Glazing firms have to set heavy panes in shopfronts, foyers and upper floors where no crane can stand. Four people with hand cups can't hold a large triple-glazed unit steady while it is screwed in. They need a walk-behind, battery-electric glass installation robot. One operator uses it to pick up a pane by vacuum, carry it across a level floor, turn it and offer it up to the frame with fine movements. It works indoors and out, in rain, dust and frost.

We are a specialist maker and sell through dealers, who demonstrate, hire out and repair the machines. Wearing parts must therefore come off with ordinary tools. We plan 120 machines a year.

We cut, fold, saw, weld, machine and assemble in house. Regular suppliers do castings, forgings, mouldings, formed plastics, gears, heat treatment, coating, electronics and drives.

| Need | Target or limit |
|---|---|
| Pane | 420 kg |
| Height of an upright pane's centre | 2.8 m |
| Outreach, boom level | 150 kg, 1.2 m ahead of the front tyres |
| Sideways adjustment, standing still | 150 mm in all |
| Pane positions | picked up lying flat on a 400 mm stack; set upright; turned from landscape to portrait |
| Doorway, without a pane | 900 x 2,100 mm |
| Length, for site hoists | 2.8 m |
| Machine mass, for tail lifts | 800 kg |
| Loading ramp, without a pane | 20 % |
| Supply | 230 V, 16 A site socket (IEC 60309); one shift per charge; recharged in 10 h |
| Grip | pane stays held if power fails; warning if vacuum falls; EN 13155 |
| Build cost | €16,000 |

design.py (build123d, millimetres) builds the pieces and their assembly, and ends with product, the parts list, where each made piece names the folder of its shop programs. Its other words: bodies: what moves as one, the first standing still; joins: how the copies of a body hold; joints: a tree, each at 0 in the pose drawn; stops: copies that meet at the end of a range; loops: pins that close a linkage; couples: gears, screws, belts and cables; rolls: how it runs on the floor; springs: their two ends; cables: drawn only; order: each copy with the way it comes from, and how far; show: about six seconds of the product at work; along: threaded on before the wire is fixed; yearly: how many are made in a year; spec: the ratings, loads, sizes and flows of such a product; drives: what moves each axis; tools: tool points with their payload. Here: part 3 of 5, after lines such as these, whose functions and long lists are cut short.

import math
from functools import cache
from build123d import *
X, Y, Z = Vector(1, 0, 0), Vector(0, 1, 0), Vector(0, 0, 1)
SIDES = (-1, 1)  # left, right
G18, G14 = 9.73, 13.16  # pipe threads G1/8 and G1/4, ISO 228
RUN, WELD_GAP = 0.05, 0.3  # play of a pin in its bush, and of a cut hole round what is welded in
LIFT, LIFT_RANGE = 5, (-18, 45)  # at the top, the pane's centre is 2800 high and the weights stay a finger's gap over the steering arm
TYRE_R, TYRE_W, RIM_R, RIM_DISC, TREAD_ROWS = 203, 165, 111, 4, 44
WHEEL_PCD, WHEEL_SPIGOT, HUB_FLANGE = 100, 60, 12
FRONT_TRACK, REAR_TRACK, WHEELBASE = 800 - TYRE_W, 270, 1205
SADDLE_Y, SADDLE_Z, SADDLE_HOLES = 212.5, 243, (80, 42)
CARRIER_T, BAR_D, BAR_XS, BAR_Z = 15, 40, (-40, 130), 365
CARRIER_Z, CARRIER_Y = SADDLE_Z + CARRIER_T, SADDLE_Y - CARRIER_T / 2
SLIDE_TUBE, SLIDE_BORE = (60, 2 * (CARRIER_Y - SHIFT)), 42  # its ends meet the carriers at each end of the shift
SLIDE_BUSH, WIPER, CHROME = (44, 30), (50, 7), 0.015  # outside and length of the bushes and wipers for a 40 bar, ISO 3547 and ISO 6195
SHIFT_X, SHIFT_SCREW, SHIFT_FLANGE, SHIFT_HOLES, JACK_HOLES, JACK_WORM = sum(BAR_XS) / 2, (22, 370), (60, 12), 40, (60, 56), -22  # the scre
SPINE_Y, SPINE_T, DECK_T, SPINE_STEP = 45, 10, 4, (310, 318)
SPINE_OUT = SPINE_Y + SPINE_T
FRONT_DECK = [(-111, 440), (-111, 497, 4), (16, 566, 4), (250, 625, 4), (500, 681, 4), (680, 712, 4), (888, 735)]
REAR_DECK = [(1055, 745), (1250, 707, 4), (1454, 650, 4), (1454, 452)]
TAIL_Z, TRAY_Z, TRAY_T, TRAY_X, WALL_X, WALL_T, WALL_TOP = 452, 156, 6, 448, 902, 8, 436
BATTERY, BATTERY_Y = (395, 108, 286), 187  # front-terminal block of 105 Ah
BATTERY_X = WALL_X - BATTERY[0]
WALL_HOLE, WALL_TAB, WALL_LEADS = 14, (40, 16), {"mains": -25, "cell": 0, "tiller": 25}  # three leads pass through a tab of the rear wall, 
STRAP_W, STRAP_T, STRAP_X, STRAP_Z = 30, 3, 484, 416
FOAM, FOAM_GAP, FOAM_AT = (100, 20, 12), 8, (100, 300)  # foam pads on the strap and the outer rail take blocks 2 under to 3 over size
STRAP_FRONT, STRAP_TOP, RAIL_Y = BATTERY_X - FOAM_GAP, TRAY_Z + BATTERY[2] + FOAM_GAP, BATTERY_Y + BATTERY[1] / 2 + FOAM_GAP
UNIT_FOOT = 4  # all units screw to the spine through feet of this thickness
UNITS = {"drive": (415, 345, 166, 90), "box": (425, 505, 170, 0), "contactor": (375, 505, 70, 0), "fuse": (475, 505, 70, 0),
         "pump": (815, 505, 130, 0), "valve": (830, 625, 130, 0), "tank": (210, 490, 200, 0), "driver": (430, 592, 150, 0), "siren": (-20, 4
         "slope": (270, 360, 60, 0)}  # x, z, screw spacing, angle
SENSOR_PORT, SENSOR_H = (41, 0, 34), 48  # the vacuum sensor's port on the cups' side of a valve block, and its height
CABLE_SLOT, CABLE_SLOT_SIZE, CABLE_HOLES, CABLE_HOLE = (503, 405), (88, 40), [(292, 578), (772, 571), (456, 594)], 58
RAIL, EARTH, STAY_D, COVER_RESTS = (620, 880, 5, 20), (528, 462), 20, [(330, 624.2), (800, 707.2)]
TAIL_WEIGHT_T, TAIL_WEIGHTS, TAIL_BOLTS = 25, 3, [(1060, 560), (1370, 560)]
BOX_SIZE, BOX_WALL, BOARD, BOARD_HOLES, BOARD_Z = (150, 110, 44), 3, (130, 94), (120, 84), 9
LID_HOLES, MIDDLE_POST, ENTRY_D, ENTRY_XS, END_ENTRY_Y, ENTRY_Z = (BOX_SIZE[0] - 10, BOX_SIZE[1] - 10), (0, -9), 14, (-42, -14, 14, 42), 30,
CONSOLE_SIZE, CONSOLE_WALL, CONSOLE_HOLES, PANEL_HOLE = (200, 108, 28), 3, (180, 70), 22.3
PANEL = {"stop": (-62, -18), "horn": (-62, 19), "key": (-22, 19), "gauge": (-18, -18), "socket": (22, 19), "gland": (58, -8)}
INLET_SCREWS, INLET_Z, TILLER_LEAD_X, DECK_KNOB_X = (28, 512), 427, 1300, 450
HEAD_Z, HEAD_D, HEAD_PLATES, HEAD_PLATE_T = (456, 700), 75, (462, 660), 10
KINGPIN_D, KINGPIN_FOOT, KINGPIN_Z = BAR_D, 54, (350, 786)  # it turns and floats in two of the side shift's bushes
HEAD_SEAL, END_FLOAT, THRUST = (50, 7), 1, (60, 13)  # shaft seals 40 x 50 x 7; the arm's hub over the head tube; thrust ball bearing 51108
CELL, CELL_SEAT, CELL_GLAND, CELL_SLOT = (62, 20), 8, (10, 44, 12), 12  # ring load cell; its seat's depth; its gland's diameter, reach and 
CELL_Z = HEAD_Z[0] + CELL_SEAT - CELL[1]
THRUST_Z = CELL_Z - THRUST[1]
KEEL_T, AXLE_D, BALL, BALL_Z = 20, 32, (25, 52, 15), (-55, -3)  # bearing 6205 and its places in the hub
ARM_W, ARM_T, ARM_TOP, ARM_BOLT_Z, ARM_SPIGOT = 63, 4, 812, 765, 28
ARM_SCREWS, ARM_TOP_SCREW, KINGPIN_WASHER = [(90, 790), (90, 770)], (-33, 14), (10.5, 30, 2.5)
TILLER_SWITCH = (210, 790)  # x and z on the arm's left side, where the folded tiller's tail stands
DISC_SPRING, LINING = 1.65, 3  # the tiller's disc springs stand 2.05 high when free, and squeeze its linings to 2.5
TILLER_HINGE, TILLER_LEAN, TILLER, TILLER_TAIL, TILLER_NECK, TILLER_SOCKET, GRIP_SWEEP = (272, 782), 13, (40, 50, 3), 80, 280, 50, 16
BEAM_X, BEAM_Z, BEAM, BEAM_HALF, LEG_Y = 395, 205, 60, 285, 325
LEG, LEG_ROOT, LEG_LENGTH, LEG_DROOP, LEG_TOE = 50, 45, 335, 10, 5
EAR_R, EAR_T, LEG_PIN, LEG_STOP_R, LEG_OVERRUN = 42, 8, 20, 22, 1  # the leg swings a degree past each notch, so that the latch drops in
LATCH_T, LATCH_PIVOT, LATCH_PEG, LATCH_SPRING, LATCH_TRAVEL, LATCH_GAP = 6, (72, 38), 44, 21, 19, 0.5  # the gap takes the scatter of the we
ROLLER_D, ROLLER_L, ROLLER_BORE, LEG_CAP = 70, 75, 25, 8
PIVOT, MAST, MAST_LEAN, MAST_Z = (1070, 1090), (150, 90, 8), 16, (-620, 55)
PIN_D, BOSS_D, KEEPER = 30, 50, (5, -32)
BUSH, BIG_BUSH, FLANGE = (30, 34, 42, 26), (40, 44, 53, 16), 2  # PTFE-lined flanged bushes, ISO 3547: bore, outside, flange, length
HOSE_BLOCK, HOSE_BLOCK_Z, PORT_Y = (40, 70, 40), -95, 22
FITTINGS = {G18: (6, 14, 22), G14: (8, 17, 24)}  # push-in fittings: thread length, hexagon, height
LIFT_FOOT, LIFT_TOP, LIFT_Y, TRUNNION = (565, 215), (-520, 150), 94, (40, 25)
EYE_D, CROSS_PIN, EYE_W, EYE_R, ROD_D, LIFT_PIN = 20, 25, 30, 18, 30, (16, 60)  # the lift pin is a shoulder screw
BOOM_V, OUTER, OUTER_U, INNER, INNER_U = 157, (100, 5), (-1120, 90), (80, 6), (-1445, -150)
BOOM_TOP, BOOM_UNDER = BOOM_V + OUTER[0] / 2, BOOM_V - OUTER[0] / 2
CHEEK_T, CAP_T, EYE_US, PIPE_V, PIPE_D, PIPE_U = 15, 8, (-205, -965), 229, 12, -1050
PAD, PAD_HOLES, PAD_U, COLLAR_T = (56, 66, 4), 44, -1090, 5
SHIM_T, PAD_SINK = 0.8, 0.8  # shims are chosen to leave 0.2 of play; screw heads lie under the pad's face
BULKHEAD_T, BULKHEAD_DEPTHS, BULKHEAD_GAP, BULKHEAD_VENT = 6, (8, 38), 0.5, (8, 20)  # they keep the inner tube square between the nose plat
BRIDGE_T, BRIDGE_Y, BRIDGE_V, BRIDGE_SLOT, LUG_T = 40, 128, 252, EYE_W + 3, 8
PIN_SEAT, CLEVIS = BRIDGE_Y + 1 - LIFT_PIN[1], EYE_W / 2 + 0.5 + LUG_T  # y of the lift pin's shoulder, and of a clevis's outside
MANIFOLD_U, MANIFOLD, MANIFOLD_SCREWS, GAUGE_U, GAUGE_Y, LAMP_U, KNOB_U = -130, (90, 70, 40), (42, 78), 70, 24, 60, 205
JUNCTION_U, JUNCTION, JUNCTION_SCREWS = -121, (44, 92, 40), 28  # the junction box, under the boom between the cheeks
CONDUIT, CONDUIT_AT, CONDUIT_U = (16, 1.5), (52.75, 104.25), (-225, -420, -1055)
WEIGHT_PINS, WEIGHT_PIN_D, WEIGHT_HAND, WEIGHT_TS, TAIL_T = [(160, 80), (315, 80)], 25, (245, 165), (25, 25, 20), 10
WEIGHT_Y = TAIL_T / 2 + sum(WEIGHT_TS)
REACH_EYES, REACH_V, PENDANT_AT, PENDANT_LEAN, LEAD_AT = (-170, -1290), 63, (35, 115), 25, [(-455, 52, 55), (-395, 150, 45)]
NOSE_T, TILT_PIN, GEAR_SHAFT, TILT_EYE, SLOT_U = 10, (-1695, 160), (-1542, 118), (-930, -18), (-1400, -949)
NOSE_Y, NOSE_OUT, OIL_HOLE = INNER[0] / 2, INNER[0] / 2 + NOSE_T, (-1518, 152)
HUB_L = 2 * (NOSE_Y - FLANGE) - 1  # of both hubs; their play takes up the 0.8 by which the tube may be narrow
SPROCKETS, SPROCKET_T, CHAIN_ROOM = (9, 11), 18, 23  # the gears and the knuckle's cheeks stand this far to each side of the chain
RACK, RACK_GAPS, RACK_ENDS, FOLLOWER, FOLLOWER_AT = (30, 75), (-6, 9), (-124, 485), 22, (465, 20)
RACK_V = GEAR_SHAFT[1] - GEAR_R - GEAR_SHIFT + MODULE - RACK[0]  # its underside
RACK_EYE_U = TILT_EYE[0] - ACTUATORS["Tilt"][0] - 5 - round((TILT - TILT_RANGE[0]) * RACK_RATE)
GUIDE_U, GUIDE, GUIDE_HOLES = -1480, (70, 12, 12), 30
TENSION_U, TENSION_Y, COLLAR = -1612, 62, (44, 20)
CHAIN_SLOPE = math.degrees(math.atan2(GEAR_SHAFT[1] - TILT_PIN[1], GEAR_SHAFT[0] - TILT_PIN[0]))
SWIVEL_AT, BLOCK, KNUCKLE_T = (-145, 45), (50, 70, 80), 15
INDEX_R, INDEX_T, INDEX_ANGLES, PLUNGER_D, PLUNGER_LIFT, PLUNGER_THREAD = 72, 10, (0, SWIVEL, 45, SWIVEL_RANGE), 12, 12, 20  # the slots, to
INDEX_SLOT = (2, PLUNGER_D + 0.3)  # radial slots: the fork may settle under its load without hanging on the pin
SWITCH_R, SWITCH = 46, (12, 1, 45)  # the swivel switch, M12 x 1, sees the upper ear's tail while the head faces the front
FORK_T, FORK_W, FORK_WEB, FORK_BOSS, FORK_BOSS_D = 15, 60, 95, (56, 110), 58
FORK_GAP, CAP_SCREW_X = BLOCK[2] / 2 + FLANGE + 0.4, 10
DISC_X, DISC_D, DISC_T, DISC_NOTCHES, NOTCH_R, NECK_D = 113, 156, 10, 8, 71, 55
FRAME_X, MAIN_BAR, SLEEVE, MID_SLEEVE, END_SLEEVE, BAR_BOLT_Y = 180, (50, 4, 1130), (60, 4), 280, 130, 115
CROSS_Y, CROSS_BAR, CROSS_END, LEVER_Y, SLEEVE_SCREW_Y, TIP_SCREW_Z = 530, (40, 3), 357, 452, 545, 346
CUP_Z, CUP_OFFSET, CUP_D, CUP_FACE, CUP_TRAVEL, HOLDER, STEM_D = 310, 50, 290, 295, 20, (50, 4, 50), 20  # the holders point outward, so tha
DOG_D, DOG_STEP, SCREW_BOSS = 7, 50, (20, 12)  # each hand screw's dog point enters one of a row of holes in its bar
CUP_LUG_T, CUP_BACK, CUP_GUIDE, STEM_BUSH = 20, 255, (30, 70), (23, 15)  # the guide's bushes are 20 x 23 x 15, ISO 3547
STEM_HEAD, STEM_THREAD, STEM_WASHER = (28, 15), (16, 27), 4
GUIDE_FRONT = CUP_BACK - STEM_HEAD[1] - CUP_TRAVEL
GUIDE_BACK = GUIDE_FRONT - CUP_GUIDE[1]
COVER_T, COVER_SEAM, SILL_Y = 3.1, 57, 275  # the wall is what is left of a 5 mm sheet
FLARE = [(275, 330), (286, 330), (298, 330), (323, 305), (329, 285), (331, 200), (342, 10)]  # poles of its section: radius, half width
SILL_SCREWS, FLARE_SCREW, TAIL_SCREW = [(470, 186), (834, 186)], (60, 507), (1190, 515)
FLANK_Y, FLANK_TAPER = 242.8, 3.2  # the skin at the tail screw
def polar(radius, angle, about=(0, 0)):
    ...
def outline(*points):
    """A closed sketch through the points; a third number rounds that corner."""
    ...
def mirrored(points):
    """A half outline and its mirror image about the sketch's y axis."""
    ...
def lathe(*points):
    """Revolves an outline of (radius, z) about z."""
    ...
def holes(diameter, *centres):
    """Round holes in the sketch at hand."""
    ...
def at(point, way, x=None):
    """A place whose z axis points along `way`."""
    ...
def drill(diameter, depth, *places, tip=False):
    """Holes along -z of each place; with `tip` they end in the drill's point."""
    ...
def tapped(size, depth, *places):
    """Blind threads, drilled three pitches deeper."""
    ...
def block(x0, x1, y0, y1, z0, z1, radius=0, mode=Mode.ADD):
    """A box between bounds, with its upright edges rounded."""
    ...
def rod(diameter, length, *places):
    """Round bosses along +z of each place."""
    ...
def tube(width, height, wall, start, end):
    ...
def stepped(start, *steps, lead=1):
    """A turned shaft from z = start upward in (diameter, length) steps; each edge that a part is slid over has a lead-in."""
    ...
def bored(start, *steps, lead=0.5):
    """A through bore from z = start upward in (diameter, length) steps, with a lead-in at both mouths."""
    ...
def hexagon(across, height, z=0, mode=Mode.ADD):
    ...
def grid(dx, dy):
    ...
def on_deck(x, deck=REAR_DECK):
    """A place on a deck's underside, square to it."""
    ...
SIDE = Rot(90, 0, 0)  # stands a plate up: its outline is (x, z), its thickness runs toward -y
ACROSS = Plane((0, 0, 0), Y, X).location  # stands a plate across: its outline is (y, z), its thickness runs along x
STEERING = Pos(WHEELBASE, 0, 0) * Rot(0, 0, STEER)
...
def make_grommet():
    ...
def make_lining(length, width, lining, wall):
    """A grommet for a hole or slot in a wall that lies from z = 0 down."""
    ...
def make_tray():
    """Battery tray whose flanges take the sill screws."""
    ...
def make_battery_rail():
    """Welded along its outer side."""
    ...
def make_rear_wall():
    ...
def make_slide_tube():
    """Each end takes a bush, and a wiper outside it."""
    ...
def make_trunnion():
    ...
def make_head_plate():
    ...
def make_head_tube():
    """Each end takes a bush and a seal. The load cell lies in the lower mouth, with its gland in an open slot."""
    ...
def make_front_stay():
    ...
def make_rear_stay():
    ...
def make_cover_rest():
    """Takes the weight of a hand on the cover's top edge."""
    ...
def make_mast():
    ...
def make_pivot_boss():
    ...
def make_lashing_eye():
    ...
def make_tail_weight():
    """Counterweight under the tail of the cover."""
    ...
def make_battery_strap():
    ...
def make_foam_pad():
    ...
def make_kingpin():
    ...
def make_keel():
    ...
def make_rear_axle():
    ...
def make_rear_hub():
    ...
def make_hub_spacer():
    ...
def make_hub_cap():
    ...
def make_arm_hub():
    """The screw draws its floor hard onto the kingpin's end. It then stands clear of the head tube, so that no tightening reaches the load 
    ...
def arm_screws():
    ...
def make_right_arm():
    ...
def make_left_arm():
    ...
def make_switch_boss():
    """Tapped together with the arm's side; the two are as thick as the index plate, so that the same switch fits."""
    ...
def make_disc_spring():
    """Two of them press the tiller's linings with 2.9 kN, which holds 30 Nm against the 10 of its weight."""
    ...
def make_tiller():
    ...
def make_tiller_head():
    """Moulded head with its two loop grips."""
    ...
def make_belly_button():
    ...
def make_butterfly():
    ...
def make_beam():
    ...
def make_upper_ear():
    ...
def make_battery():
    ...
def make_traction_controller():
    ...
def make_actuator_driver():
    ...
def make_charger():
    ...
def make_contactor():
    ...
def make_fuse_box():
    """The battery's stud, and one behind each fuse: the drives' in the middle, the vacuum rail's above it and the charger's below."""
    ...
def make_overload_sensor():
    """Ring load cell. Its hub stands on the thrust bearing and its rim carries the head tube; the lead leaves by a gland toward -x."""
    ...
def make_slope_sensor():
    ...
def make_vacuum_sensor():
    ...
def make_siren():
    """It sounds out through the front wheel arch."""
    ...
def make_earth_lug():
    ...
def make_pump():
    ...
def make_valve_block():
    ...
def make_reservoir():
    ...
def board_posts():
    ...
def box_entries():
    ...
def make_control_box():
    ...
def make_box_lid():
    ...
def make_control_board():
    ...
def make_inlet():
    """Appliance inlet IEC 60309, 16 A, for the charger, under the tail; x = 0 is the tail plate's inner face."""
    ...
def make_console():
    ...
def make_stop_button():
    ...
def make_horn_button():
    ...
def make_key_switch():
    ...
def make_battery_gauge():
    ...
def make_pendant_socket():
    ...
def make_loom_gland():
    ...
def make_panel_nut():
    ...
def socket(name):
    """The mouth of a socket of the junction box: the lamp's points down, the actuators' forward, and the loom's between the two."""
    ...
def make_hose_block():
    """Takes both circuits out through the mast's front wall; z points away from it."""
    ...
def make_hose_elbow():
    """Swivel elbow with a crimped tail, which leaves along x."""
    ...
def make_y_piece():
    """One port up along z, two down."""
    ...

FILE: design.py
def index_blank():
    with BuildSketch() as sketch:
        Circle(INDEX_R + 14)
        add(outline((-18, -90), (-18, 90), (-90, 90), (-90, -90)), mode=Mode.SUBTRACT)
        Rectangle(BLOCK[0], BLOCK[1] + 0.4, mode=Mode.SUBTRACT)
    return sketch.sketch


def index_angles():
    return sorted({s * angle for angle in INDEX_ANGLES for s in SIDES})


def make_index_plate():
    with BuildPart() as part:
        with BuildSketch():
            add(index_blank())
            with Locations(*[Rot(0, 0, angle) * Pos(INDEX_R, 0) for angle in index_angles()]):
                SlotCenterToCenter(*INDEX_SLOT, mode=Mode.SUBTRACT)
            holes(SWITCH[0], (SWITCH_R, 0))
        extrude(amount=INDEX_T)
    return part.part


def make_swivel_pin():
    return pin(PIN_D, 2 * (FORK_GAP + FORK_T) + 0.4)


def fork_ear(tail):
    with BuildPart() as part:
        with BuildSketch():
            add(outline((-FORK_WEB, -FORK_W / 2), (0, -FORK_W / 2), (0, FORK_W / 2), (-FORK_WEB, FORK_W / 2)))
            Circle(FORK_W / 2)
            if tail:
                add(outline((0, -FORK_W / 2), (INDEX_R + 19, -16, 16), (INDEX_R + 19, 16, 16), (0, FORK_W / 2)))
                holes(PLUNGER_THREAD, (INDEX_R, 0))
            holes(PIN_D, (0, 0))
        extrude(amount=FORK_T)
    return part.part


def make_upper_fork_ear():
    return fork_ear(True)


def make_lower_fork_ear():
    return fork_ear(False)


def make_fork_web():
    edge = FORK_GAP + FORK_T
    with BuildPart() as part:
        with BuildSketch():
            add(outline(*mirrored([(42, -edge - 4, 10), (42, edge, 10), (16, NOTCH_R + 19, 16)])))
            holes(FORK_BOSS_D + WELD_GAP, (0, 0))
            holes(PLUNGER_THREAD, (0, NOTCH_R))
        extrude(amount=FORK_T)
    return part.part


def make_fork_boss():
    return boss(FORK_BOSS_D, BIG_BUSH[1], FORK_BOSS[1] - FORK_BOSS[0])


def make_plunger_body():
    with BuildPart() as part:
        stepped(-FORK_T, (PLUNGER_THREAD, FORK_T + 30), lead=0.5)
        hexagon(22, 8)
        bored(-FORK_T, (PLUNGER_D + 0.1, FORK_T + 6), (16, PLUNGER_LIFT + 4), (PLUNGER_D + 0.1, 20 - PLUNGER_LIFT))
    return part.part


def make_plunger_pin():
    with BuildPart() as part:
        stepped(-FORK_T - PLUNGER_LIFT, (PLUNGER_D, FORK_T + PLUNGER_LIFT + 6), (15.8, 4), (PLUNGER_D, 20), (16, 7), lead=0.5)
        with Locations(Pos(0, 0, 47) * SIDE):
            Torus(12, 2.5)
    return part.part


def make_spindle():
    start, shoulder = FORK_BOSS[0] - FLANGE - 0.2, FORK_BOSS[1] + FLANGE + 0.1
    with BuildPart() as part:
        stepped(start, (BIG_BUSH[0] - RUN, shoulder - start), (NECK_D, FRAME_X - SLEEVE[0] / 2 - shoulder))
        tapped(8, 18, *[at((s * CAP_SCREW_X, 0, start), -Z) for s in SIDES])
    return part.part


def make_index_disc():
    with BuildPart() as part:
        with BuildSketch():
            Circle(DISC_D / 2)
            holes(NECK_D + WELD_GAP, (0, 0))
            with PolarLocations(NOTCH_R + 10, DISC_NOTCHES):
                SlotCenterToCenter(21, PLUNGER_D + 0.5, mode=Mode.SUBTRACT)
        extrude(amount=DISC_T)
    return part.part


def make_middle_sleeve():
    """The frame's tubes lie along z here; x points to the rear."""
    with BuildPart() as part:
        tube(SLEEVE[0], SLEEVE[0], SLEEVE[1], -MID_SLEEVE / 2, MID_SLEEVE / 2)
        drill(8.2, 80, *[at((40, 0, s * BAR_BOLT_Y), X) for s in SIDES])
    return part.part


def make_main_bar():
    size, wall, length = MAIN_BAR
    with BuildPart() as part:
        tube(size, size, wall, -length / 2, length / 2)
        drill(8.2, 80, *[at((40, 0, s * BAR_BOLT_Y), X) for s in SIDES])
        drill(DOG_D + 0.5, 8, *[at((0, size / 2, s * (LEVER_Y - k * DOG_STEP)), Y) for s in SIDES for k in range(5)])
    return part.part


def make_end_sleeve():
    with BuildPart() as part:
        tube(SLEEVE[0], SLEEVE[0], SLEEVE[1], MAIN_BAR[2] / 2 - END_SLEEVE - 5, MAIN_BAR[2] / 2 - 5)
        drill(10.5, 8, at((SLEEVE[0] / 2, 0, LEVER_Y), X))
        drill(6, 8, *both(0, SLEEVE[0] / 2, SLEEVE_SCREW_Y))
    return part.part


def make_cross_bar():
    with BuildPart() as part:
        tube(CROSS_BAR[0], CROSS_BAR[0], CROSS_BAR[1], SLEEVE[0] / 2, CROSS_END)
        drill(DOG_D + 0.5, 8, *[at((CROSS_BAR[0] / 2, 0, CUP_Z - k * DOG_STEP), X) for k in range(4)])
        drill(8.2, CROSS_BAR[0], at((0, CROSS_BAR[0] / 2, TIP_SCREW_Z), Y))  # its screw keeps the holder from sliding off
    return part.part


def make_gusset():
    with BuildPart() as part:
        extrude(outline((0, 6), (6, 0), (36, 0), (36, 5), (5, 50), (0, 50)), 5)
    return part.part


def make_bar_cap():
    size, wall, _ = MAIN_BAR
    with BuildPart() as part:
        block(-size / 2, size / 2, -size / 2, size / 2, 0, 5, 2 * wall)
        block(*(wall - size / 2 - 0.2, size / 2 - wall + 0.2) * 2, -14, 0, wall + 0.2)
    return part.part


def make_screw_boss():
    with BuildPart() as part:
        stepped(0, SCREW_BOSS)
        drill(10, SCREW_BOSS[1], Pos(0, 0, SCREW_BOSS[1]))
    return part.part


def clamp_stud():
    """The M10 stud of a hand screw: z = 0 is the top of its boss; its shoulder bears on the bar, and its dog point enters it."""
    stepped(-SCREW_BOSS[1] - 10, (DOG_D, 5), (10, SCREW_BOSS[1] + 8), lead=0.5)


def make_clamp_lever():
    with BuildPart() as part:
        clamp_stud()
        stepped(3, (20, 22), lead=2)
        with BuildSketch(at((4, 0, 16), (1, 0, 0.3))):
            RectangleRounded(17, 14, 4)
        with BuildSketch(at((80, 0, 36), (1, 0, 0.3))):
            RectangleRounded(12, 9, 3)
        loft()
    return part.part


def make_wing_screw():
    with BuildPart() as part:
        clamp_stud()
        stepped(3, (16, 14))
        extrude(Plane.XZ * outline(*mirrored([(6, 5), (28, 11, 5), (26, 27, 6), (4, 17)])), 3, both=True)
    return part.part


def make_cup_holder():
    size, wall, length = HOLDER
    with BuildPart() as part:
        tube(size, size, wall, -length / 2, length / 2)
        drill(10.5, 8, at((size / 2, 0, 0), X))
    return part.part


def make_cup_lug():
    with BuildPart() as part:
        with BuildSketch():
            root = HOLDER[0] / 2 - CUP_OFFSET
            add(outline((root, -22), (22, -22, 21), (22, 22, 21), (root, 22)))
            holes(CUP_GUIDE[0], (0, 0))
        extrude(amount=CUP_LUG_T)
    return part.part


def make_cup_guide():
    """Welded behind its lug, clear of the spring; long enough not to bind when a pane meets the cup's rim."""
    return boss(CUP_GUIDE[0] - 0.2, STEM_BUSH[0], CUP_GUIDE[1])


def make_cup_stem():
    """Hollow, from the cup's back rearward. The head ends the spring's travel; the nut, on its shoulder, carries the pane."""
    slide = CUP_GUIDE[1] + CUP_TRAVEL
    length = STEM_HEAD[1] + slide + STEM_THREAD[1]
    with BuildPart() as part:
        stepped(0, STEM_HEAD, (STEM_D - 2 * RUN, slide), STEM_THREAD)
        drill(6, length, Pos(0, 0, length))
        tapped(16, STEM_HEAD[1], at((0, 0, 0), -Z))
        tapped(G18, 8, Pos(0, 0, length))
    return part.part


def make_stem_washer():
    return washer(CUP_GUIDE[0], STEM_THREAD[0] + 0.5, STEM_WASHER)


def make_push_in_fitting(size):
    """For 8 mm hose, which leaves along z."""
    length, across, height = FITTINGS[size]
    with BuildPart() as part:
        stepped(-length, (size, length), (across - 1, height - 6), (12, 6), lead=0.5)
        hexagon(across, 7)
        bored(-length, (6, length + height - 17), (8, 17))
    return part.part


def make_cup_plate():
    with BuildPart() as part:
        lathe((3, -14), (8, -14), (8, 0), (20, 0), (22, 4), (86, 8, 4), (92, 14), (92, 18), (3, 18))
        rod(7, 4, *[Pos(*polar(68, 22.5 + 45 * k), 5.5) for k in range(8)])  # the screws of the pad
    return part.part


def make_cup_pad():
    rim, face = CUP_D / 2, CUP_FACE - CUP_BACK
    with BuildPart() as part:
        lathe((3, 18), (92, 18), (92, 14), (122, 17, 12), (131, 27, 6), (rim, face - 4, 2), (rim, face), (rim - 12, face), (120, face - 8), (3, face - 10))
    return part.part


# ---------------------------------------------------------------- where each copy stands: "Name" or "Name/role", left before right
def on(frames, *places):
    """Each place in each frame."""
    return [frame * place for frame in (frames if isinstance(frames, list) else [frames]) for place in places]


def up(z):
    return Pos(0, 0, z)


def down(z):
    return at((0, 0, z), -Z)


def ends(half):
    """Both ends of something along z, facing outward."""
    return down(-half), up(half)


HOME = [Location()]
LIFT_DRIVES, LIFT_RODS = ([at(eyes[k], eyes[1] - eyes[0]) for eyes in LIFT_EYES] for k in (0, 1))
REACH_DRIVE, REACH_ROD = (BOOM * at((u, 0, REACH_V), -X, -Z) for u in REACH_EYES)
TILT_DRIVE, TILT_ROD = (BOOM * at((u, 0, TILT_EYE[1]), -X, -Z) for u in (TILT_EYE[0], RACK_EYE_U))
JACK, JACK_SCREW = (at((SHIFT_X, y, BAR_Z), Y, -X) for y in (-SPINE_Y, CARRIER_Y))
SLIDE_BARS = [at((x, 0, BAR_Z), Y) for x in BAR_XS]
FRONT_STAYS = both(FLARE_SCREW[0], FLARE[0][1], FLARE_SCREW[1])
REAR_STAYS = [Pos(TAIL_SCREW[0], s * FLANK_Y, TAIL_SCREW[1]) * Rot(0, 0, -s * FLANK_TAPER) * at((0, 0, 0), s * Y) for s in SIDES]
COVER_FIXINGS = [*[place for x, z in SILL_SCREWS for place in both(x, SILL_Y, z)], *FRONT_STAYS, *REAR_STAYS]
LEG_TUBES = on(LEGS, DROOP * at((0, 0, 0), X, -Z))
EARS = [at((BEAM_X, s * LEG_Y, BEAM_Z), -s * Z, s * Y) for s in SIDES]

HOSE_BLOCK_FRAME = MAST_FRAME * at((-MAST[0] / 2, 0, HOSE_BLOCK_Z), -X, Y)
MAST_ELBOWS = [HOSE_BLOCK_FRAME * at((s * HOSE_BLOCK[1] / 2, 0, 27), s * X, -Z if s < 0 else Z) for s in SIDES]
BOOM_ELBOWS = [BOOM * at((MANIFOLD_U + 26, s * MANIFOLD[1] / 2, PIPE_V), s * Y, -s * X) for s in SIDES]
BOOM_TUBE = BOOM * Pos(0, 0, BOOM_V) * ACROSS
TILT_AXIS = BOOM * Pos(TILT_PIN[0], 0, TILT_PIN[1]) * SIDE
CHAIN_FRAME = TILT_AXIS * Rot(0, 0, CHAIN_SLOPE)
NOSE_PINS = [BOOM * at((u, 0, v), Y) for u, v in ((REACH_EYES[1], REACH_V), TILT_EYE)]
CLEVIS_PINS = [REACH_DRIVE * SIDE, TILT_ROD * SIDE]
CONDUITS = [BOOM * at((CONDUIT_U[0], s * CONDUIT_AT[0], CONDUIT_AT[1]), -X) for s in SIDES]
EARTH_STUD = at((EARTH[0], -SPINE_OUT, EARTH[1]), -Y, -Z)
GAUGES = [BOOM * Pos(MANIFOLD_U + GAUGE_U, s * GAUGE_Y, BOOM_TOP + MANIFOLD[2]) for s in SIDES]
JUNCTION_FRAME = BOOM * at((JUNCTION_U, 0, BOOM_UNDER), -Z)
COLLARS = [BOOM * place for u, v in WEIGHT_PINS for place in both(u, WEIGHT_Y + 8, v)]
PENDANT = BOOM * Pos(PENDANT_AT[0], OUTER[0] / 2 + CHEEK_T, PENDANT_AT[1]) * Rot(0, -PENDANT_LEAN, 0) * at((0, 0, 0), Y, -X)
LEAD_ENDS = [BOOM * Pos(*p) * Rot(0, -LIFT, 0) for p in LEAD_AT]  # the charging lead hangs over the boom
MAIN_FRAME = FORK * at((-FRAME_X, 0, 0), Y, X)
END_FRAMES = [FORK * at((-FRAME_X, 0, 0), s * Y, -Z) for s in SIDES]
HOLDERS = [FORK * at((-FRAME_X, s * CROSS_Y, h * CUP_Z), Z, -s * Y) for s, h in CUP_PLACES]
BAR_TIPS = [FORK * at((-FRAME_X, s * CROSS_Y, h * TIP_SCREW_Z), X) for s, h in CUP_PLACES]
STEMS = on(CUPS, down(CUP_BACK))
PANEL_PARTS = {name: CONSOLE * Pos(x, y, CONSOLE_SIZE[2]) for name, (x, y) in PANEL.items()}
UNIT_SIDES = [("drive", -1), ("drive", 1), ("contactor", -1), ("fuse", -1), ("driver", -1), ("box", 1), ("siren", -1), ("slope", 1), *[(name, s) for name in ("pump", "valve", "tank") for s in SIDES]]

PLACES = {
    # Front axle and wheels
    "Transaxle": [up(TYRE_R) * SIDE], "Half shaft": WHEELS[:2],
    "Rim/front": WHEELS[:2], "Rim/rear": WHEELS[2:], "Tyre/front": WHEELS[:2], "Tyre/rear": WHEELS[2:],
    **{f"Wheel bolt/{role}": on(wheels, *[Pos(*polar(WHEEL_PCD / 2, 90 * k), RIM_DISC / 2) for k in range(4)]) for role, wheels in (("front", WHEELS[:2]), ("rear", WHEELS[2:]))},
    "Carrier foot": [Pos(0, s * SADDLE_Y, SADDLE_Z) for s in SIDES],
    "Saddle screw": [Pos(x, s * SADDLE_Y + y, CARRIER_Z) for s in SIDES for x, y in grid(*SADDLE_HOLES)],
    "Left carrier": plates(CARRIER_Y, CARRIER_T)[:1], "Right carrier": plates(CARRIER_Y, CARRIER_T)[1:],
    "Slide bar": SLIDE_BARS, "Thrust cap/slide": on(SLIDE_BARS, *ends(CARRIER_Y + CARRIER_T)),
    "Shift actuator": [JACK], "Shift rod": [JACK_SCREW],
    "Shift bolt/jack": on(JACK, *[at((x, y, -SPINE_T), -Z) for x, y in grid(*JACK_HOLES)]), "Shift bolt/flange": on(JACK_SCREW, *[Pos(s * SHIFT_HOLES / 2, 0, CARRIER_T) for s in SIDES]),
    # Chassis
    "Spine plate": plates(SPINE_Y, SPINE_T), "Front deck": HOME, "Rear deck": HOME, "Tray": HOME, "Deck knob": [on_deck(DECK_KNOB_X, FRONT_DECK) * up(DECK_T)],
    "Battery rail": [Pos(0, s * y, TRAY_Z) for s in SIDES for y in (BATTERY_Y - (BATTERY[1] + RAIL[2]) / 2, RAIL_Y + RAIL[2] / 2)],
    "Rear wall": [Pos(WALL_X, 0, 0) * ACROSS], "Wall grommet": [at((WALL_X + WALL_T, y, TAIL_Z), X) for y in WALL_LEADS.values()],
    "Slide tube": SLIDE_BARS, "Slide bush/shift": on(SLIDE_BARS, *ends(SLIDE_TUBE[1] / 2 - WIPER[1])), "Slide wiper": on(SLIDE_BARS, *ends(SLIDE_TUBE[1] / 2)),
    "Trunnion": [at((LIFT_FOOT[0], 0, LIFT_FOOT[1]), Y)], "End washer/trunnion": both(LIFT_FOOT[0], LIFT_Y + EYE_W / 2 + 0.3, LIFT_FOOT[1]),
    "Head plate": [Pos(WHEELBASE, 0, z) for z in HEAD_PLATES], "Head tube": [Pos(WHEELBASE, 0, HEAD_Z[0])],
    "Front stay": FRONT_STAYS, "Rear stay": REAR_STAYS, "Cover rest": [at((x, s * SPINE_OUT, z), s * Y) for s in SIDES for x, z in COVER_RESTS],
    "Mast": [MAST_FRAME], "Pivot boss": [MAST_FRAME * SIDE], "Lashing eye": [MAST_FRAME * Pos(MAST[0] / 2, 4, -180) * SIDE],
    "Bush/pivot": on(MAST_FRAME * SIDE, down(OUTER[0] / 2 - FLANGE - 0.5), up(0.5 + FLANGE - OUTER[0] / 2)),
    "Tail weight": [place for k in range(TAIL_WEIGHTS) for place in plates(SPINE_OUT + k * TAIL_WEIGHT_T, TAIL_WEIGHT_T)],
    "Weight washer": [place for x, z in TAIL_BOLTS for place in both(x, SPINE_OUT + TAIL_WEIGHTS * TAIL_WEIGHT_T, z)],
    "Weight bolt": [place for x, z in TAIL_BOLTS for place in both(x, SPINE_OUT + TAIL_WEIGHTS * TAIL_WEIGHT_T + 4, z)],
    "Left cover": HOME, "Right cover": HOME,
    "Cover washer": COVER_FIXINGS, "Cover screw": on(COVER_FIXINGS, up(1.6)), "Grommet": [on_deck(TILLER_LEAD_X)],
    "Spine grommet": [at((x, s * SPINE_OUT, z), s * Y) for s, used in zip(SIDES, (CABLE_HOLES[:2], CABLE_HOLES)) for x, z in used],
    "Slot grommet": [at((CABLE_SLOT[0], s * SPINE_OUT, CABLE_SLOT[1]), s * Y, Z) for s in SIDES],
    # Electrics and vacuum plant
    "Battery": [Pos(BATTERY_X, s * BATTERY_Y, TRAY_Z) for s in SIDES], "Battery strap": [Pos(0, s * BATTERY_Y, 0) for s in SIDES],
    "Foam pad/rail": [at((x, s * RAIL_Y, TRAY_Z + RAIL[3] / 2), -s * Y) for s in SIDES for x in (RAIL[0] + FOAM[0] / 2, RAIL[1] - FOAM[0] / 2)],
    "Foam pad/strap": [place for s in SIDES for place in (at((STRAP_FRONT, s * BATTERY_Y, TRAY_Z + FOAM_AT[0]), X, Z), *[at((BATTERY_X + x, s * BATTERY_Y, STRAP_TOP), -Z) for x in FOAM_AT])],
    "Strap screw": [place for s in SIDES for place in (Pos(STRAP_X, s * BATTERY_Y, TRAY_Z + STRAP_T), at((WALL_X + WALL_T + STRAP_T, s * BATTERY_Y, STRAP_Z), X))],
    "Charger": [unit("drive", -1)], "Traction controller": [unit("drive", 1)], "Contactor": [unit("contactor", -1)], "Fuse box": [unit("fuse", -1)], "Actuator driver": [unit("driver", -1)],
    "Overload sensor": [Pos(WHEELBASE, 0, CELL_Z)], "Slope sensor": [unit("slope", 1)], "Siren": [unit("siren", -1)], "Earth lug": [EARTH_STUD], "Earth screw": [EARTH_STUD * up(1)],
    "Pump": [unit("pump", s) for s in SIDES], "Valve block": [unit("valve", s) for s in SIDES], "Vacuum sensor": [unit("valve", s) * Pos(SENSOR_PORT) for s in SIDES], "Reservoir": [unit("tank", s) for s in SIDES],
    "Unit screw": [unit(name, side) * Pos(end * UNITS[name][2] / 2, 0, UNIT_FOOT) for name, side in UNIT_SIDES for end in SIDES],
    "Control box": [unit("box", 1)], "Control board": [unit("box", 1) * up(BOARD_Z)], "Box lid": [unit("box", 1) * up(BOX_SIZE[2])],
    "Box screw/board": on(unit("box", 1), *[Pos(x, y, BOARD_Z + 1.6) for x, y in board_posts()]),
    "Box screw/lid": on(unit("box", 1), *[Pos(x, y, BOX_SIZE[2] + 2) for x, y in grid(*LID_HOLES)]),
    "Box grommet": on(unit("box", 1), *box_entries()), "Mains inlet": [Pos(REAR_DECK[-1][0], 0, 0)],
    "Button screw M5/inlet": [at((REAR_DECK[-1][0] + DECK_T, s * INLET_SCREWS[0] / 2, INLET_SCREWS[1]), X) for s in SIDES],
    "Console": [CONSOLE], "Console screw": on(CONSOLE, *[Pos(x, y, CONSOLE_SIZE[2] - 2) for x, y in grid(*CONSOLE_HOLES)]),
    "Stop button": [PANEL_PARTS["stop"]], "Horn button": [PANEL_PARTS["horn"]], "Key switch": [PANEL_PARTS["key"]],
    "Battery gauge": [PANEL_PARTS["gauge"]], "Pendant socket": [PANEL_PARTS["socket"]], "Loom gland": [PANEL_PARTS["gland"]],
    "Panel nut": on([*PANEL_PARTS.values()], down(-CONSOLE_WALL)),
    "Hose block": [HOSE_BLOCK_FRAME], "Block screw/mast": on(HOSE_BLOCK_FRAME, *[Pos(0, s * 11, HOSE_BLOCK[0]) for s in SIDES]), "Hose elbow/mast": MAST_ELBOWS,
    "Hose fitting": on(HOSE_BLOCK_FRAME, *[at((s * PORT_Y, 0, 0), -Z) for s in SIDES]), "Y piece": BRANCHES,
    # Steering and tiller
    "Kingpin": [STEERING], "Keel": [STEERING * Pos(0, KEEL_T / 2, 0) * SIDE], "Rear axle": [STEERING * up(TYRE_R) * SIDE],
    **dict.fromkeys(("Thrust race", "Thrust cover"), [STEERING * up(THRUST_Z)]), "Head seal": on(STEERING, down(HEAD_Z[0] + CELL_SEAT), up(HEAD_Z[1])),
    "Slide bush/kingpin": on(STEERING, down(HEAD_Z[0] + CELL_SEAT + HEAD_SEAL[1]), up(HEAD_Z[1] - HEAD_SEAL[1])),
    "Rear hub": WHEELS[2:], "Hub cap": WHEELS[2:], "Hub spacer": on(WHEELS[2:], up((sum(BALL_Z) + BALL[2]) / 2)),
    **dict.fromkeys(("Inner ring", "Outer ring"), on(WHEELS[2:], *map(up, BALL_Z))),
    "Pin washer/axle": on(WHEELS[2:], up(BALL_Z[1] + BALL[2])),
    "Arm hub": [STEERING], "Left arm": [STEERING], "Right arm": [STEERING], "Kingpin washer": [STEERING * up(ARM_TOP)], "Kingpin screw": [STEERING * up(ARM_TOP + KINGPIN_WASHER[2])],
    "Arm screw": on(STEERING, *arm_screws(), *[Pos(ARM_TOP_SCREW[0], s * ARM_TOP_SCREW[1], ARM_TOP) for s in SIDES]),
    "Arm bolt": [STEERING * at((0, -ARM_W / 2, ARM_BOLT_Z), -Y)], "Lock nut M8": [STEERING * at((0, ARM_W / 2, ARM_BOLT_Z), Y)],
    "Tiller": [TILLER_FRAME], "Friction washer": on(TILLER_FRAME, *both(0, ARM_W / 2 - ARM_T - LINING, 0)), "Disc spring": on(TILLER_FRAME, *both(0, ARM_W / 2, 0)),
    "Tiller bolt": on(TILLER_FRAME, both(0, ARM_W / 2 + DISC_SPRING, 0)[0]), "Lock nut M12": on(TILLER_FRAME, both(0, ARM_W / 2 + DISC_SPRING, 0)[1]),
    "Switch boss": [STEERING * at((TILLER_SWITCH[0], -ARM_W / 2, TILLER_SWITCH[1]), -Y)],
    "Swivel switch/tiller": [STEERING * at((TILLER_SWITCH[0], ARM_T - INDEX_T - ARM_W / 2, TILLER_SWITCH[1]), Y)],
    "Tiller head": [GRIP], "Belly button": [GRIP], "Butterfly": on(GRIP, *both(-14, 50, 216)),
    "Head screw": [GRIP * at((TILLER[0] / 2 + 6, 0, 25), X)], "Lock nut M6/head": [GRIP * at((-TILLER[0] / 2 - 6, 0, 25), -X)],
    # Stabilisers
    "Beam": [at((BEAM_X, 0, BEAM_Z), Y)],
    "Upper ear": [up(BEAM / 2 + EAR_T * (s > 0)) * ear for s, ear in zip(SIDES, EARS)], "Lower ear": [up(-BEAM / 2 - EAR_T * (s < 0)) * ear for s, ear in zip(SIDES, EARS)],
    "Leg pin": LEGS, "Pin washer/leg": on(LEGS, *ends(BEAM / 2 + EAR_T + 0.2)),
    "Leg block": LEGS, "Leg tube": LEG_TUBES, "Leg cap": on(LEG_TUBES, up(LEG_LENGTH)), "Roller stub": on(LEG_TUBES, up(LEG_LENGTH)),
    "Roller": on(LEG_TUBES, up(LEG_LENGTH + LEG_CAP + 0.5)), "End washer/roller": on(LEG_TUBES, up(LEG_LENGTH + LEG_CAP + ROLLER_L + 1)),
    "Stop dowel": on(LEGS, Pos(LEG_STOP_R, 0, BEAM / 2 + EAR_T - 40)),
    "Latch": on(LEGS, Pos(0, LATCH_T / 2, 0) * SIDE), "Latch lug": on(LEGS, *plates(LATCH_T / 2 + LATCH_GAP, 5)),
    "Latch screw": on(LEGS, both(LATCH_PIVOT[0], LATCH_T / 2 + LATCH_GAP + 5, LATCH_PIVOT[1])[0]), "Lock nut M6/latch": on(LEGS, both(LATCH_PIVOT[0], LATCH_T / 2 + LATCH_GAP + 5, LATCH_PIVOT[1])[1]),
    "Latch spring": on(LEGS, DROOP * Pos(LATCH_PEG, 0, LEG / 2)), "Spring peg": on(LEGS, DROOP * Pos(LATCH_PEG, 0, LEG / 2 + 4)),
    # Actuators
    "Lift drive": LIFT_DRIVES, "Lift tube": LIFT_DRIVES, "Lift wiper": LIFT_DRIVES, "Lift rod": LIFT_RODS,
    "Reach drive": [REACH_DRIVE], "Reach tube": [REACH_DRIVE], "Reach wiper": [REACH_DRIVE], "Reach rod": [REACH_ROD],
    "Tilt drive": [TILT_DRIVE], "Tilt tube": [TILT_DRIVE], "Tilt wiper": [TILT_DRIVE], "Tilt rod": [TILT_ROD],
    # Outer boom
    "Outer tube": [BOOM_TUBE], "Cheek": on(BOOM, *plates(OUTER[0] / 2, CHEEK_T)), "Boom cap": [BOOM * Pos(OUTER_U[1], 0, 0) * ACROSS],
    "Pivot pin": [BOOM * SIDE], "End washer/pivot": on(BOOM, *both(0, OUTER[0] / 2 + CHEEK_T + 0.2, 0)),
    "Tail plate": [BOOM * Pos(0, TAIL_T / 2, 0) * SIDE], "Weight pin": [BOOM * at((u, 0, v), Y) for u, v in WEIGHT_PINS],
    "Inner weight": on(BOOM, *plates(TAIL_T / 2, WEIGHT_TS[0]), *plates(TAIL_T / 2 + WEIGHT_TS[0], WEIGHT_TS[1])),
    "Outer weight": on(BOOM, *plates(WEIGHT_Y - WEIGHT_TS[2], WEIGHT_TS[2])),
    "Weight collar": COLLARS, "Collar screw": on(COLLARS, at((WEIGHT_PIN_D / 2 + 8, 0, 0), X)),
    "Lifting eye": [BOOM * Pos(u - 7.5, 0, 0) * ACROSS for u in EYE_US],
    "Bridge": [BOOM * Pos(LIFT_TOP[0] - BRIDGE_T / 2, 0, 0) * ACROSS], "Shoulder screw": on(BOOM, *both(LIFT_TOP[0], PIN_SEAT + LIFT_PIN[1], LIFT_TOP[1])),
    "Reach lug": on(BOOM * Pos(REACH_EYES[0], 0, REACH_V), *plates(CLEVIS - LUG_T, LUG_T)), "Clevis pin": CLEVIS_PINS, "Pin washer/clevis": on(CLEVIS_PINS, *ends(CLEVIS + 0.2)),
    "Front pad": on(PAD_FACES, Pos(PAD_U, 0, OUTER[0] / 2 - OUTER[1] - SHIM_T - PAD[2])), "Pad shim/front": on(PAD_FACES, Pos(PAD_U, 0, OUTER[0] / 2 - OUTER[1] - SHIM_T)),
    "Collar plate": on(PAD_FACES, Pos(PAD_U, 0, OUTER[0] / 2)),
    "Button screw M5/pad": on(PAD_FACES, *[Pos(PAD_U, s * PAD_HOLES / 2, OUTER[0] / 2 + COLLAR_T) for s in SIDES]),
    "Short conduit": CONDUITS[:1], "Long conduit": CONDUITS[1:], "Conduit bush": [place for conduit, u in zip(CONDUITS, CONDUIT_U[1:]) for place in on(conduit, down(0), up(CONDUIT_U[0] - u))],
    "Vacuum pipe": [BOOM * at((PIPE_U, s * PORT_Y, PIPE_V), X) for s in SIDES], "Pipe coupler": [BOOM * at((PIPE_U, s * PORT_Y, PIPE_V), -X) for s in SIDES],
    "Manifold": [BOOM * Pos(MANIFOLD_U, 0, BOOM_TOP)], "Block screw/boom": [BOOM * Pos(MANIFOLD_U + u, 0, BOOM_TOP + MANIFOLD[2]) for u in MANIFOLD_SCREWS],
    "Junction box": [JUNCTION_FRAME], "Loom plug": [JUNCTION_FRAME * socket("loom")], "Block screw/junction": on(JUNCTION_FRAME, *[Pos(s * JUNCTION_SCREWS / 2, 0, JUNCTION[2]) for s in SIDES]),
    "Hose elbow/boom": BOOM_ELBOWS, "Vacuum gauge": GAUGES, "Gauge dial": on(GAUGES, at((9, 0, 50), X)),
    "Warning lamp": [BOOM * Pos(LAMP_U, 0, BOOM_TOP)], "Tail knob": [BOOM * Pos(KNOB_U, 0, BOOM_TOP)], "Pendant": [PENDANT], "Keypad": [PENDANT * up(22)],
    "Mains coupler": LEAD_ENDS[:1], "Mains plug": LEAD_ENDS[1:],
    # Inner boom and tilt drive
    "Inner tube": [BOOM_TUBE], "Bulkhead": [BOOM_TUBE * Pos(0, -BULKHEAD_GAP, INNER_U[0] + depth) for depth in BULKHEAD_DEPTHS], "Nose plate": on(BOOM, *plates(NOSE_Y, NOSE_T)), "Nose tie": [BOOM * up(BOOM_V + INNER[0] / 2)],
    "Rear pad": on(PAD_FACES, Pos(INNER_U[1] - 30, 0, INNER[0] / 2 + SHIM_T)), "Pad shim/rear": on(PAD_FACES, Pos(INNER_U[1] - 30, 0, INNER[0] / 2)),
    "Pad screw": on(PAD_FACES, *[Pos(INNER_U[1] - 30, s * PAD_HOLES / 2, INNER[0] / 2 + SHIM_T + PAD[2] - PAD_SINK) for s in SIDES]),
    "Cross pin": NOSE_PINS, "Eye spacer": on(NOSE_PINS, *ends((NOSE_Y + EYE_W / 2) / 2)), "Pin washer/nose": on(NOSE_PINS, *ends(NOSE_OUT + 0.2)),
    "Tension lug": [BOOM * at((TENSION_U, s * (NOSE_OUT + 12.5), TILT_PIN[1]), X, s * Y) for s in SIDES],
    "Tension bolt": [BOOM * at((TILT_PIN[0] + COLLAR[0] / 2 + 90, s * TENSION_Y, TILT_PIN[1]), X, Z) for s in SIDES],
    "Thin nut": [BOOM * at((TENSION_U + 20, s * TENSION_Y, TILT_PIN[1]), X, Z) for s in SIDES],
    "Tilt pin": [TILT_AXIS], "Tension collar": on(TILT_AXIS, *ends(NOSE_OUT + COLLAR[1] / 2)[::-1]), "End washer/tilt": on(TILT_AXIS, *ends(NOSE_OUT + COLLAR[1])),
    "Rack": [RACK_FRAME], "Rack lug": on(BOOM * Pos(RACK_EYE_U, 0, TILT_EYE[1]), *plates(CLEVIS - LUG_T, LUG_T)),
    "Cam follower": on(BOOM, *both(GEAR_SHAFT[0] + FOLLOWER_AT[0], RACK[1] / 2, FOLLOWER_AT[1])),
    "Rack guide": [BOOM * at((GUIDE_U, s * (NOSE_Y - GUIDE[1] / 2), RACK_V - GUIDE[2] / 2 - RUN), X, s * Y) for s in SIDES],
    "Guide screw": [BOOM * place for s in SIDES for place in both(GUIDE_U + s * GUIDE_HOLES / 2, NOSE_OUT, RACK_V - GUIDE[2] / 2 - RUN)],
    "Gear shaft": [SHAFT], "Gear": on(SHAFT, up(CHAIN_ROOM), up(-HUB_L / 2)),
    "Small sprocket": [SHAFT], "Bush/gear": on(SHAFT, down(HUB_L / 2), up(-HUB_L / 2)), "End washer/shaft": on(SHAFT, *ends(NOSE_OUT + 0.2)),
    "Chain": [CHAIN_FRAME], "Large sprocket": [CHAIN_FRAME * up(-SPROCKET_T / 2)],
    # Head
    "Knuckle cheek": on(KNUCKLE, *plates(CHAIN_ROOM, KNUCKLE_T)), "Tilt hub": [TILT_AXIS], "Bush/tilt": on(TILT_AXIS, down(HUB_L / 2), up(-HUB_L / 2)),
    "Swivel block": [BARREL], "Index plate": [BARREL * up(BLOCK[2] / 2 - INDEX_T)], "Bush/swivel": on(BARREL, up(-BLOCK[2] / 2), down(BLOCK[2] / 2)),
    "Swivel switch": [BARREL * Pos(SWITCH_R, 0, BLOCK[2] / 2 - INDEX_T)],
    "Swivel pin": [FORK], "End washer/swivel": on(FORK, *ends(FORK_GAP + FORK_T + 0.2)),
    "Upper fork ear": [FORK * up(FORK_GAP)], "Lower fork ear": [FORK * up(-FORK_GAP - FORK_T)], "Fork web": [FORK * Pos(-FORK_WEB - FORK_T, 0, 0) * ACROSS],
    "Fork boss": [SPINDLE * up(sum(FORK_BOSS) / 2)], "Big bush": on(SPINDLE, up(FORK_BOSS[0]), down(FORK_BOSS[1])),
    "Index plunger": PLUNGERS, "Plunger pin": PLUNGERS,
    "Spindle": [SPINDLE], "Index disc": [SPINDLE * up(DISC_X)], "Thrust cap/spindle": [SPINDLE * down(FORK_BOSS[0] - FLANGE - 0.2)],
    "Middle sleeve": [MAIN_FRAME], "Main bar": [MAIN_FRAME], "Bar cap": on(MAIN_FRAME, *ends(MAIN_BAR[2] / 2)),
    "Bar screw": on(MAIN_FRAME, *[at((SLEEVE[0] / 2, 0, s * BAR_BOLT_Y), X) for s in SIDES]),
    "Lock nut M6/bar": on(MAIN_FRAME, *[at((-SLEEVE[0] / 2, 0, s * BAR_BOLT_Y), -X) for s in SIDES]),
    "End sleeve": END_FRAMES, "Screw boss/lever": on(END_FRAMES, at((SLEEVE[0] / 2, 0, LEVER_Y), X)), "Clamp lever": on(END_FRAMES, at((SLEEVE[0] / 2 + SCREW_BOSS[1], 0, LEVER_Y), X, -Z)),
    "Sleeve screw": on(END_FRAMES, *both(0, MAIN_BAR[0] / 2 + 10.2, SLEEVE_SCREW_Y)),  # they take up the sleeves' play, to 0.2
    "Cross bar": [FORK * at((-FRAME_X, s * CROSS_Y, 0), h * Z, -s * Y) for s, h in CUP_PLACES],
    "Tip screw": on(BAR_TIPS, up(CROSS_BAR[0] / 2)), "Lock nut M6/tip": on(BAR_TIPS, down(-CROSS_BAR[0] / 2)),
    "Gusset": [FORK * at((-FRAME_X, s * (CROSS_Y - CROSS_BAR[0] / 2), h * SLEEVE[0] / 2), -s * h * X, -s * Y) * up(-2.5) for s in SIDES for h in SIDES],
    "Cup holder": HOLDERS, "Screw boss/wing": on(HOLDERS, at((HOLDER[0] / 2, 0, 0), X)), "Wing screw": on(HOLDERS, at((HOLDER[0] / 2 + SCREW_BOSS[1], 0, 0), X)),
    "Cup lug": on(CUPS, up(FRAME_X - CUP_LUG_T / 2)), "Cup guide": on(CUPS, up((GUIDE_BACK + GUIDE_FRONT) / 2)), "Stem bush": on(CUPS, down(GUIDE_BACK), up(GUIDE_FRONT)),
    "Cup stem": STEMS, "Cup spring": on(CUPS, up(FRAME_X + CUP_LUG_T / 2)), "Cup plate": on(CUPS, up(CUP_BACK)), "Cup pad": on(CUPS, up(CUP_BACK)),
    "Stem washer": on(CUPS, down(GUIDE_BACK)), "Stem nut": on(CUPS, down(GUIDE_BACK - STEM_WASHER)), "Stem fitting": on(CUPS, down(GUIDE_BACK - STEM_THREAD[1])),
}
# Every washer or cap on a pin's end has its screws, all with a locking patch
for name, screw, seats in (("End washer", "Pin screw", [up(5)]), ("Pin washer", "Pin screw", [up(3)]), ("Thrust cap", "Cap screw", [Pos(s * CAP_SCREW_X, 0, 8) for s in SIDES])):
    PLACES |= {screw + role[len(name):]: on(places, *seats) for role, places in PLACES.items() if role.startswith(name)}


def roles_of(name):
    return [role for role in PLACES if role.split("/")[0] == name]


def placed(name, piece):
    return [place * piece for role in roles_of(name) for place in PLACES[role]]


if __name__ == "__main__":
    assembly = Compound(children=[
        *placed("Transaxle", make_transaxle()),  # Transaxle
        *placed("Half shaft", make_half_shaft()),  # Half shaft
        *placed("Rim", make_rim()),  # Rim
        *placed("Tyre", make_tyre()),  # Tyre
        *placed("Wheel bolt", make_hex_bolt(12, 16)),  # Wheel bolt
        *placed("Carrier foot", make_carrier_foot()),  # Carrier foot
        *placed("Saddle screw", make_cap_screw(10, 35)),  # Saddle screw
        *placed("Left carrier", make_left_carrier()),  # Left carrier
        *placed("Right carrier", make_right_carrier()),  # Right carrier
        *placed("Slide bar", make_slide_bar()),  # Slide bar
        *placed("Thrust cap", make_thrust_cap()),  # Thrust cap
        *placed("Shift actuator", make_shift_case()),  # Shift actuator
        *placed("Shift rod", make_shift_rod()),  # Shift rod
        *placed("Shift bolt", make_cap_screw(8, 25)),  # Shift bolt
        *placed("Lock nut M12", make_nut(12)),  # Lock nut M12
        *placed("Spine plate", make_spine_plate()),  # Spine plate
        *placed("Front deck", make_front_deck()),  # Front deck
        *placed("Deck knob", make_deck_knob()),  # Deck knob
        *placed("Rear deck", make_rear_deck()),  # Rear deck

        *placed("Tray", make_tray()),  # Tray
        *placed("Battery rail", make_battery_rail()),  # Battery rail
        *placed("Rear wall", make_rear_wall()),  # Rear wall
        *placed("Slide tube", make_slide_tube()),  # Slide tube
        *placed("Slide bush", plain_bush(BAR_D, *SLIDE_BUSH)),  # Slide bush
        *placed("Slide wiper", make_lip_seal(BAR_D - RUN - 2 * CHROME, *WIPER)),  # Slide wiper
        *placed("Trunnion", make_trunnion()),  # Trunnion
        *placed("End washer", make_end_washer()),  # End washer
        *placed("Head plate", make_head_plate()),  # Head plate
        *placed("Head tube", make_head_tube()),  # Head tube
        *placed("Front stay", make_front_stay()),  # Front stay
        *placed("Rear stay", make_rear_stay()),  # Rear stay
        *placed("Cover rest", make_cover_rest()),  # Cover rest
        *placed("Mast", make_mast()),  # Mast
        *placed("Pivot boss", make_pivot_boss()),  # Pivot boss
        *placed("Lashing eye", make_lashing_eye()),  # Lashing eye
        *placed("Bush", make_bush()),  # Bush
        *placed("Tail weight", make_tail_weight()),  # Tail weight
        *placed("Weight washer", make_ring(10.5, 25, 4)),  # Weight washer
        *placed("Weight bolt", make_hex_bolt(10, 90)),  # Weight bolt
        *placed("Left cover", make_left_cover()),  # Left cover
        *placed("Right cover", make_right_cover()),  # Right cover
        *placed("Cover washer", make_ring(6.4, 18, 1.6)),  # Cover washer
        *placed("Cover screw", make_button_screw(6, 12)),  # Cover screw
        *placed("Grommet", make_grommet()),  # Grommet
        *placed("Spine grommet", make_lining(CABLE_HOLE, CABLE_HOLE, 2, SPINE_T)),  # Spine grommet
        *placed("Slot grommet", make_lining(*CABLE_SLOT_SIZE, 2, SPINE_T)),  # Slot grommet
        *placed("Wall grommet", make_lining(WALL_HOLE, WALL_HOLE, 3, WALL_T)),  # Wall grommet
        *placed("Battery", make_battery()),  # Battery
        *placed("Battery strap", make_battery_strap()),  # Battery strap
        *placed("Foam pad", make_foam_pad()),  # Foam pad
        *placed("Strap screw", make_cap_screw(6, 10)),  # Strap screw
        *placed("Charger", make_charger()),  # Charger
        *placed("Traction controller", make_traction_controller()),  # Traction controller
        *placed("Contactor", make_contactor()),  # Contactor
        *placed("Fuse box", make_fuse_box()),  # Fuse box
        *placed("Actuator driver", make_actuator_driver()),  # Actuator driver
        *placed("Overload sensor", make_overload_sensor()),  # Overload sensor
        *placed("Slope sensor", make_slope_sensor()),  # Slope sensor
        *placed("Siren", make_siren()),  # Siren
        *placed("Earth lug", make_earth_lug()),  # Earth lug
        *placed("Earth screw", make_cap_screw(6, 10)),  # Earth screw
        *placed("Pump", make_pump()),  # Pump
        *placed("Valve block", make_valve_block()),  # Valve block
        *placed("Vacuum sensor", make_vacuum_sensor()),  # Vacuum sensor
        *placed("Reservoir", make_reservoir()),  # Reservoir
        *placed("Unit screw", make_cap_screw(6, 12)),  # Unit screw
        *placed("Control box", make_control_box()),  # Control box
        *placed("Control board", make_control_board()),  # Control board
        *placed("Box lid", make_box_lid()),  # Box lid
        *placed("Box screw", make_tapping_screw()),  # Box screw
        *placed("Box grommet", make_lining(ENTRY_D, ENTRY_D, 1.5, BOX_WALL)),  # Box grommet
        *placed("Mains inlet", make_inlet()),  # Mains inlet
        *placed("Button screw M5", make_button_screw(5, 14)),  # Button screw M5
        *placed("Console", make_console()),  # Console
        *placed("Console screw", make_cap_screw(4, 30)),  # Console screw
        *placed("Stop button", make_stop_button()),  # Stop button
        *placed("Horn button", make_horn_button()),  # Horn button
        *placed("Key switch", make_key_switch()),  # Key switch
        *placed("Battery gauge", make_battery_gauge()),  # Battery gauge
        *placed("Pendant socket", make_pendant_socket()),  # Pendant socket
        *placed("Loom gland", make_loom_gland()),  # Loom gland
        *placed("Panel nut", make_panel_nut()),  # Panel nut
        *placed("Hose block", make_hose_block()),  # Hose block
        *placed("Block screw", make_cap_screw(5, 45)),  # Block screw
        *placed("Hose elbow", make_hose_elbow()),  # Hose elbow
        *placed("Hose fitting", make_push_in_fitting(G14)),  # Hose fitting
        *placed("Y piece", make_y_piece()),  # Y piece
        *placed("Kingpin", make_kingpin()),  # Kingpin
        *placed("Keel", make_keel()),  # Keel
        *placed("Rear axle", make_rear_axle()),  # Rear axle
        *placed("Thrust race", make_thrust_race()),  # Thrust race
        *placed("Thrust cover", make_thrust_cover()),  # Thrust cover
        *placed("Head seal", make_lip_seal(KINGPIN_D - RUN, *HEAD_SEAL)),  # Head seal
        *placed("Rear hub", make_rear_hub()),  # Rear hub
        *placed("Hub cap", make_hub_cap()),  # Hub cap
        *placed("Hub spacer", make_hub_spacer()),  # Hub spacer
        *placed("Inner ring", make_ring(BALL[0], 33.6, BALL[2])),  # Inner ring
        *placed("Outer ring", make_ring(34.2, *BALL[1:])),  # Outer ring
        *placed("Pin washer", make_pin_washer()),  # Pin washer
        *placed("Arm hub", make_arm_hub()),  # Arm hub
        *placed("Left arm", make_left_arm()),  # Left arm
        *placed("Right arm", make_right_arm()),  # Right arm
        *placed("Switch boss", make_switch_boss()),  # Switch boss
        *placed("Kingpin washer", make_ring(*KINGPIN_WASHER)),  # Kingpin washer
        *placed("Kingpin screw", make_hex_bolt(10, 40)),  # Kingpin screw
        *placed("Arm screw", make_button_screw(5, 8)),  # Arm screw
        *placed("Arm bolt", make_cap_screw(8, 75)),  # Arm bolt
        *placed("Lock nut M8", make_nut(8)),  # Lock nut M8
        *placed("Tiller", make_tiller()),  # Tiller
        *placed("Friction washer", make_ring(13, 36, LINING)),  # Friction washer
        *placed("Disc spring", make_disc_spring()),  # Disc spring
        *placed("Tiller bolt", make_hex_bolt(12, 90)),  # Tiller bolt
        *placed("Tiller head", make_tiller_head()),  # Tiller head
        *placed("Belly button", make_belly_button()),  # Belly button
        *placed("Butterfly", make_butterfly()),  # Butterfly
        *placed("Head screw", make_cap_screw(6, 60)),  # Head screw
        *placed("Lock nut M6", make_nut(6)),  # Lock nut M6
        *placed("Beam", make_beam()),  # Beam
        *placed("Upper ear", make_upper_ear()),  # Upper ear
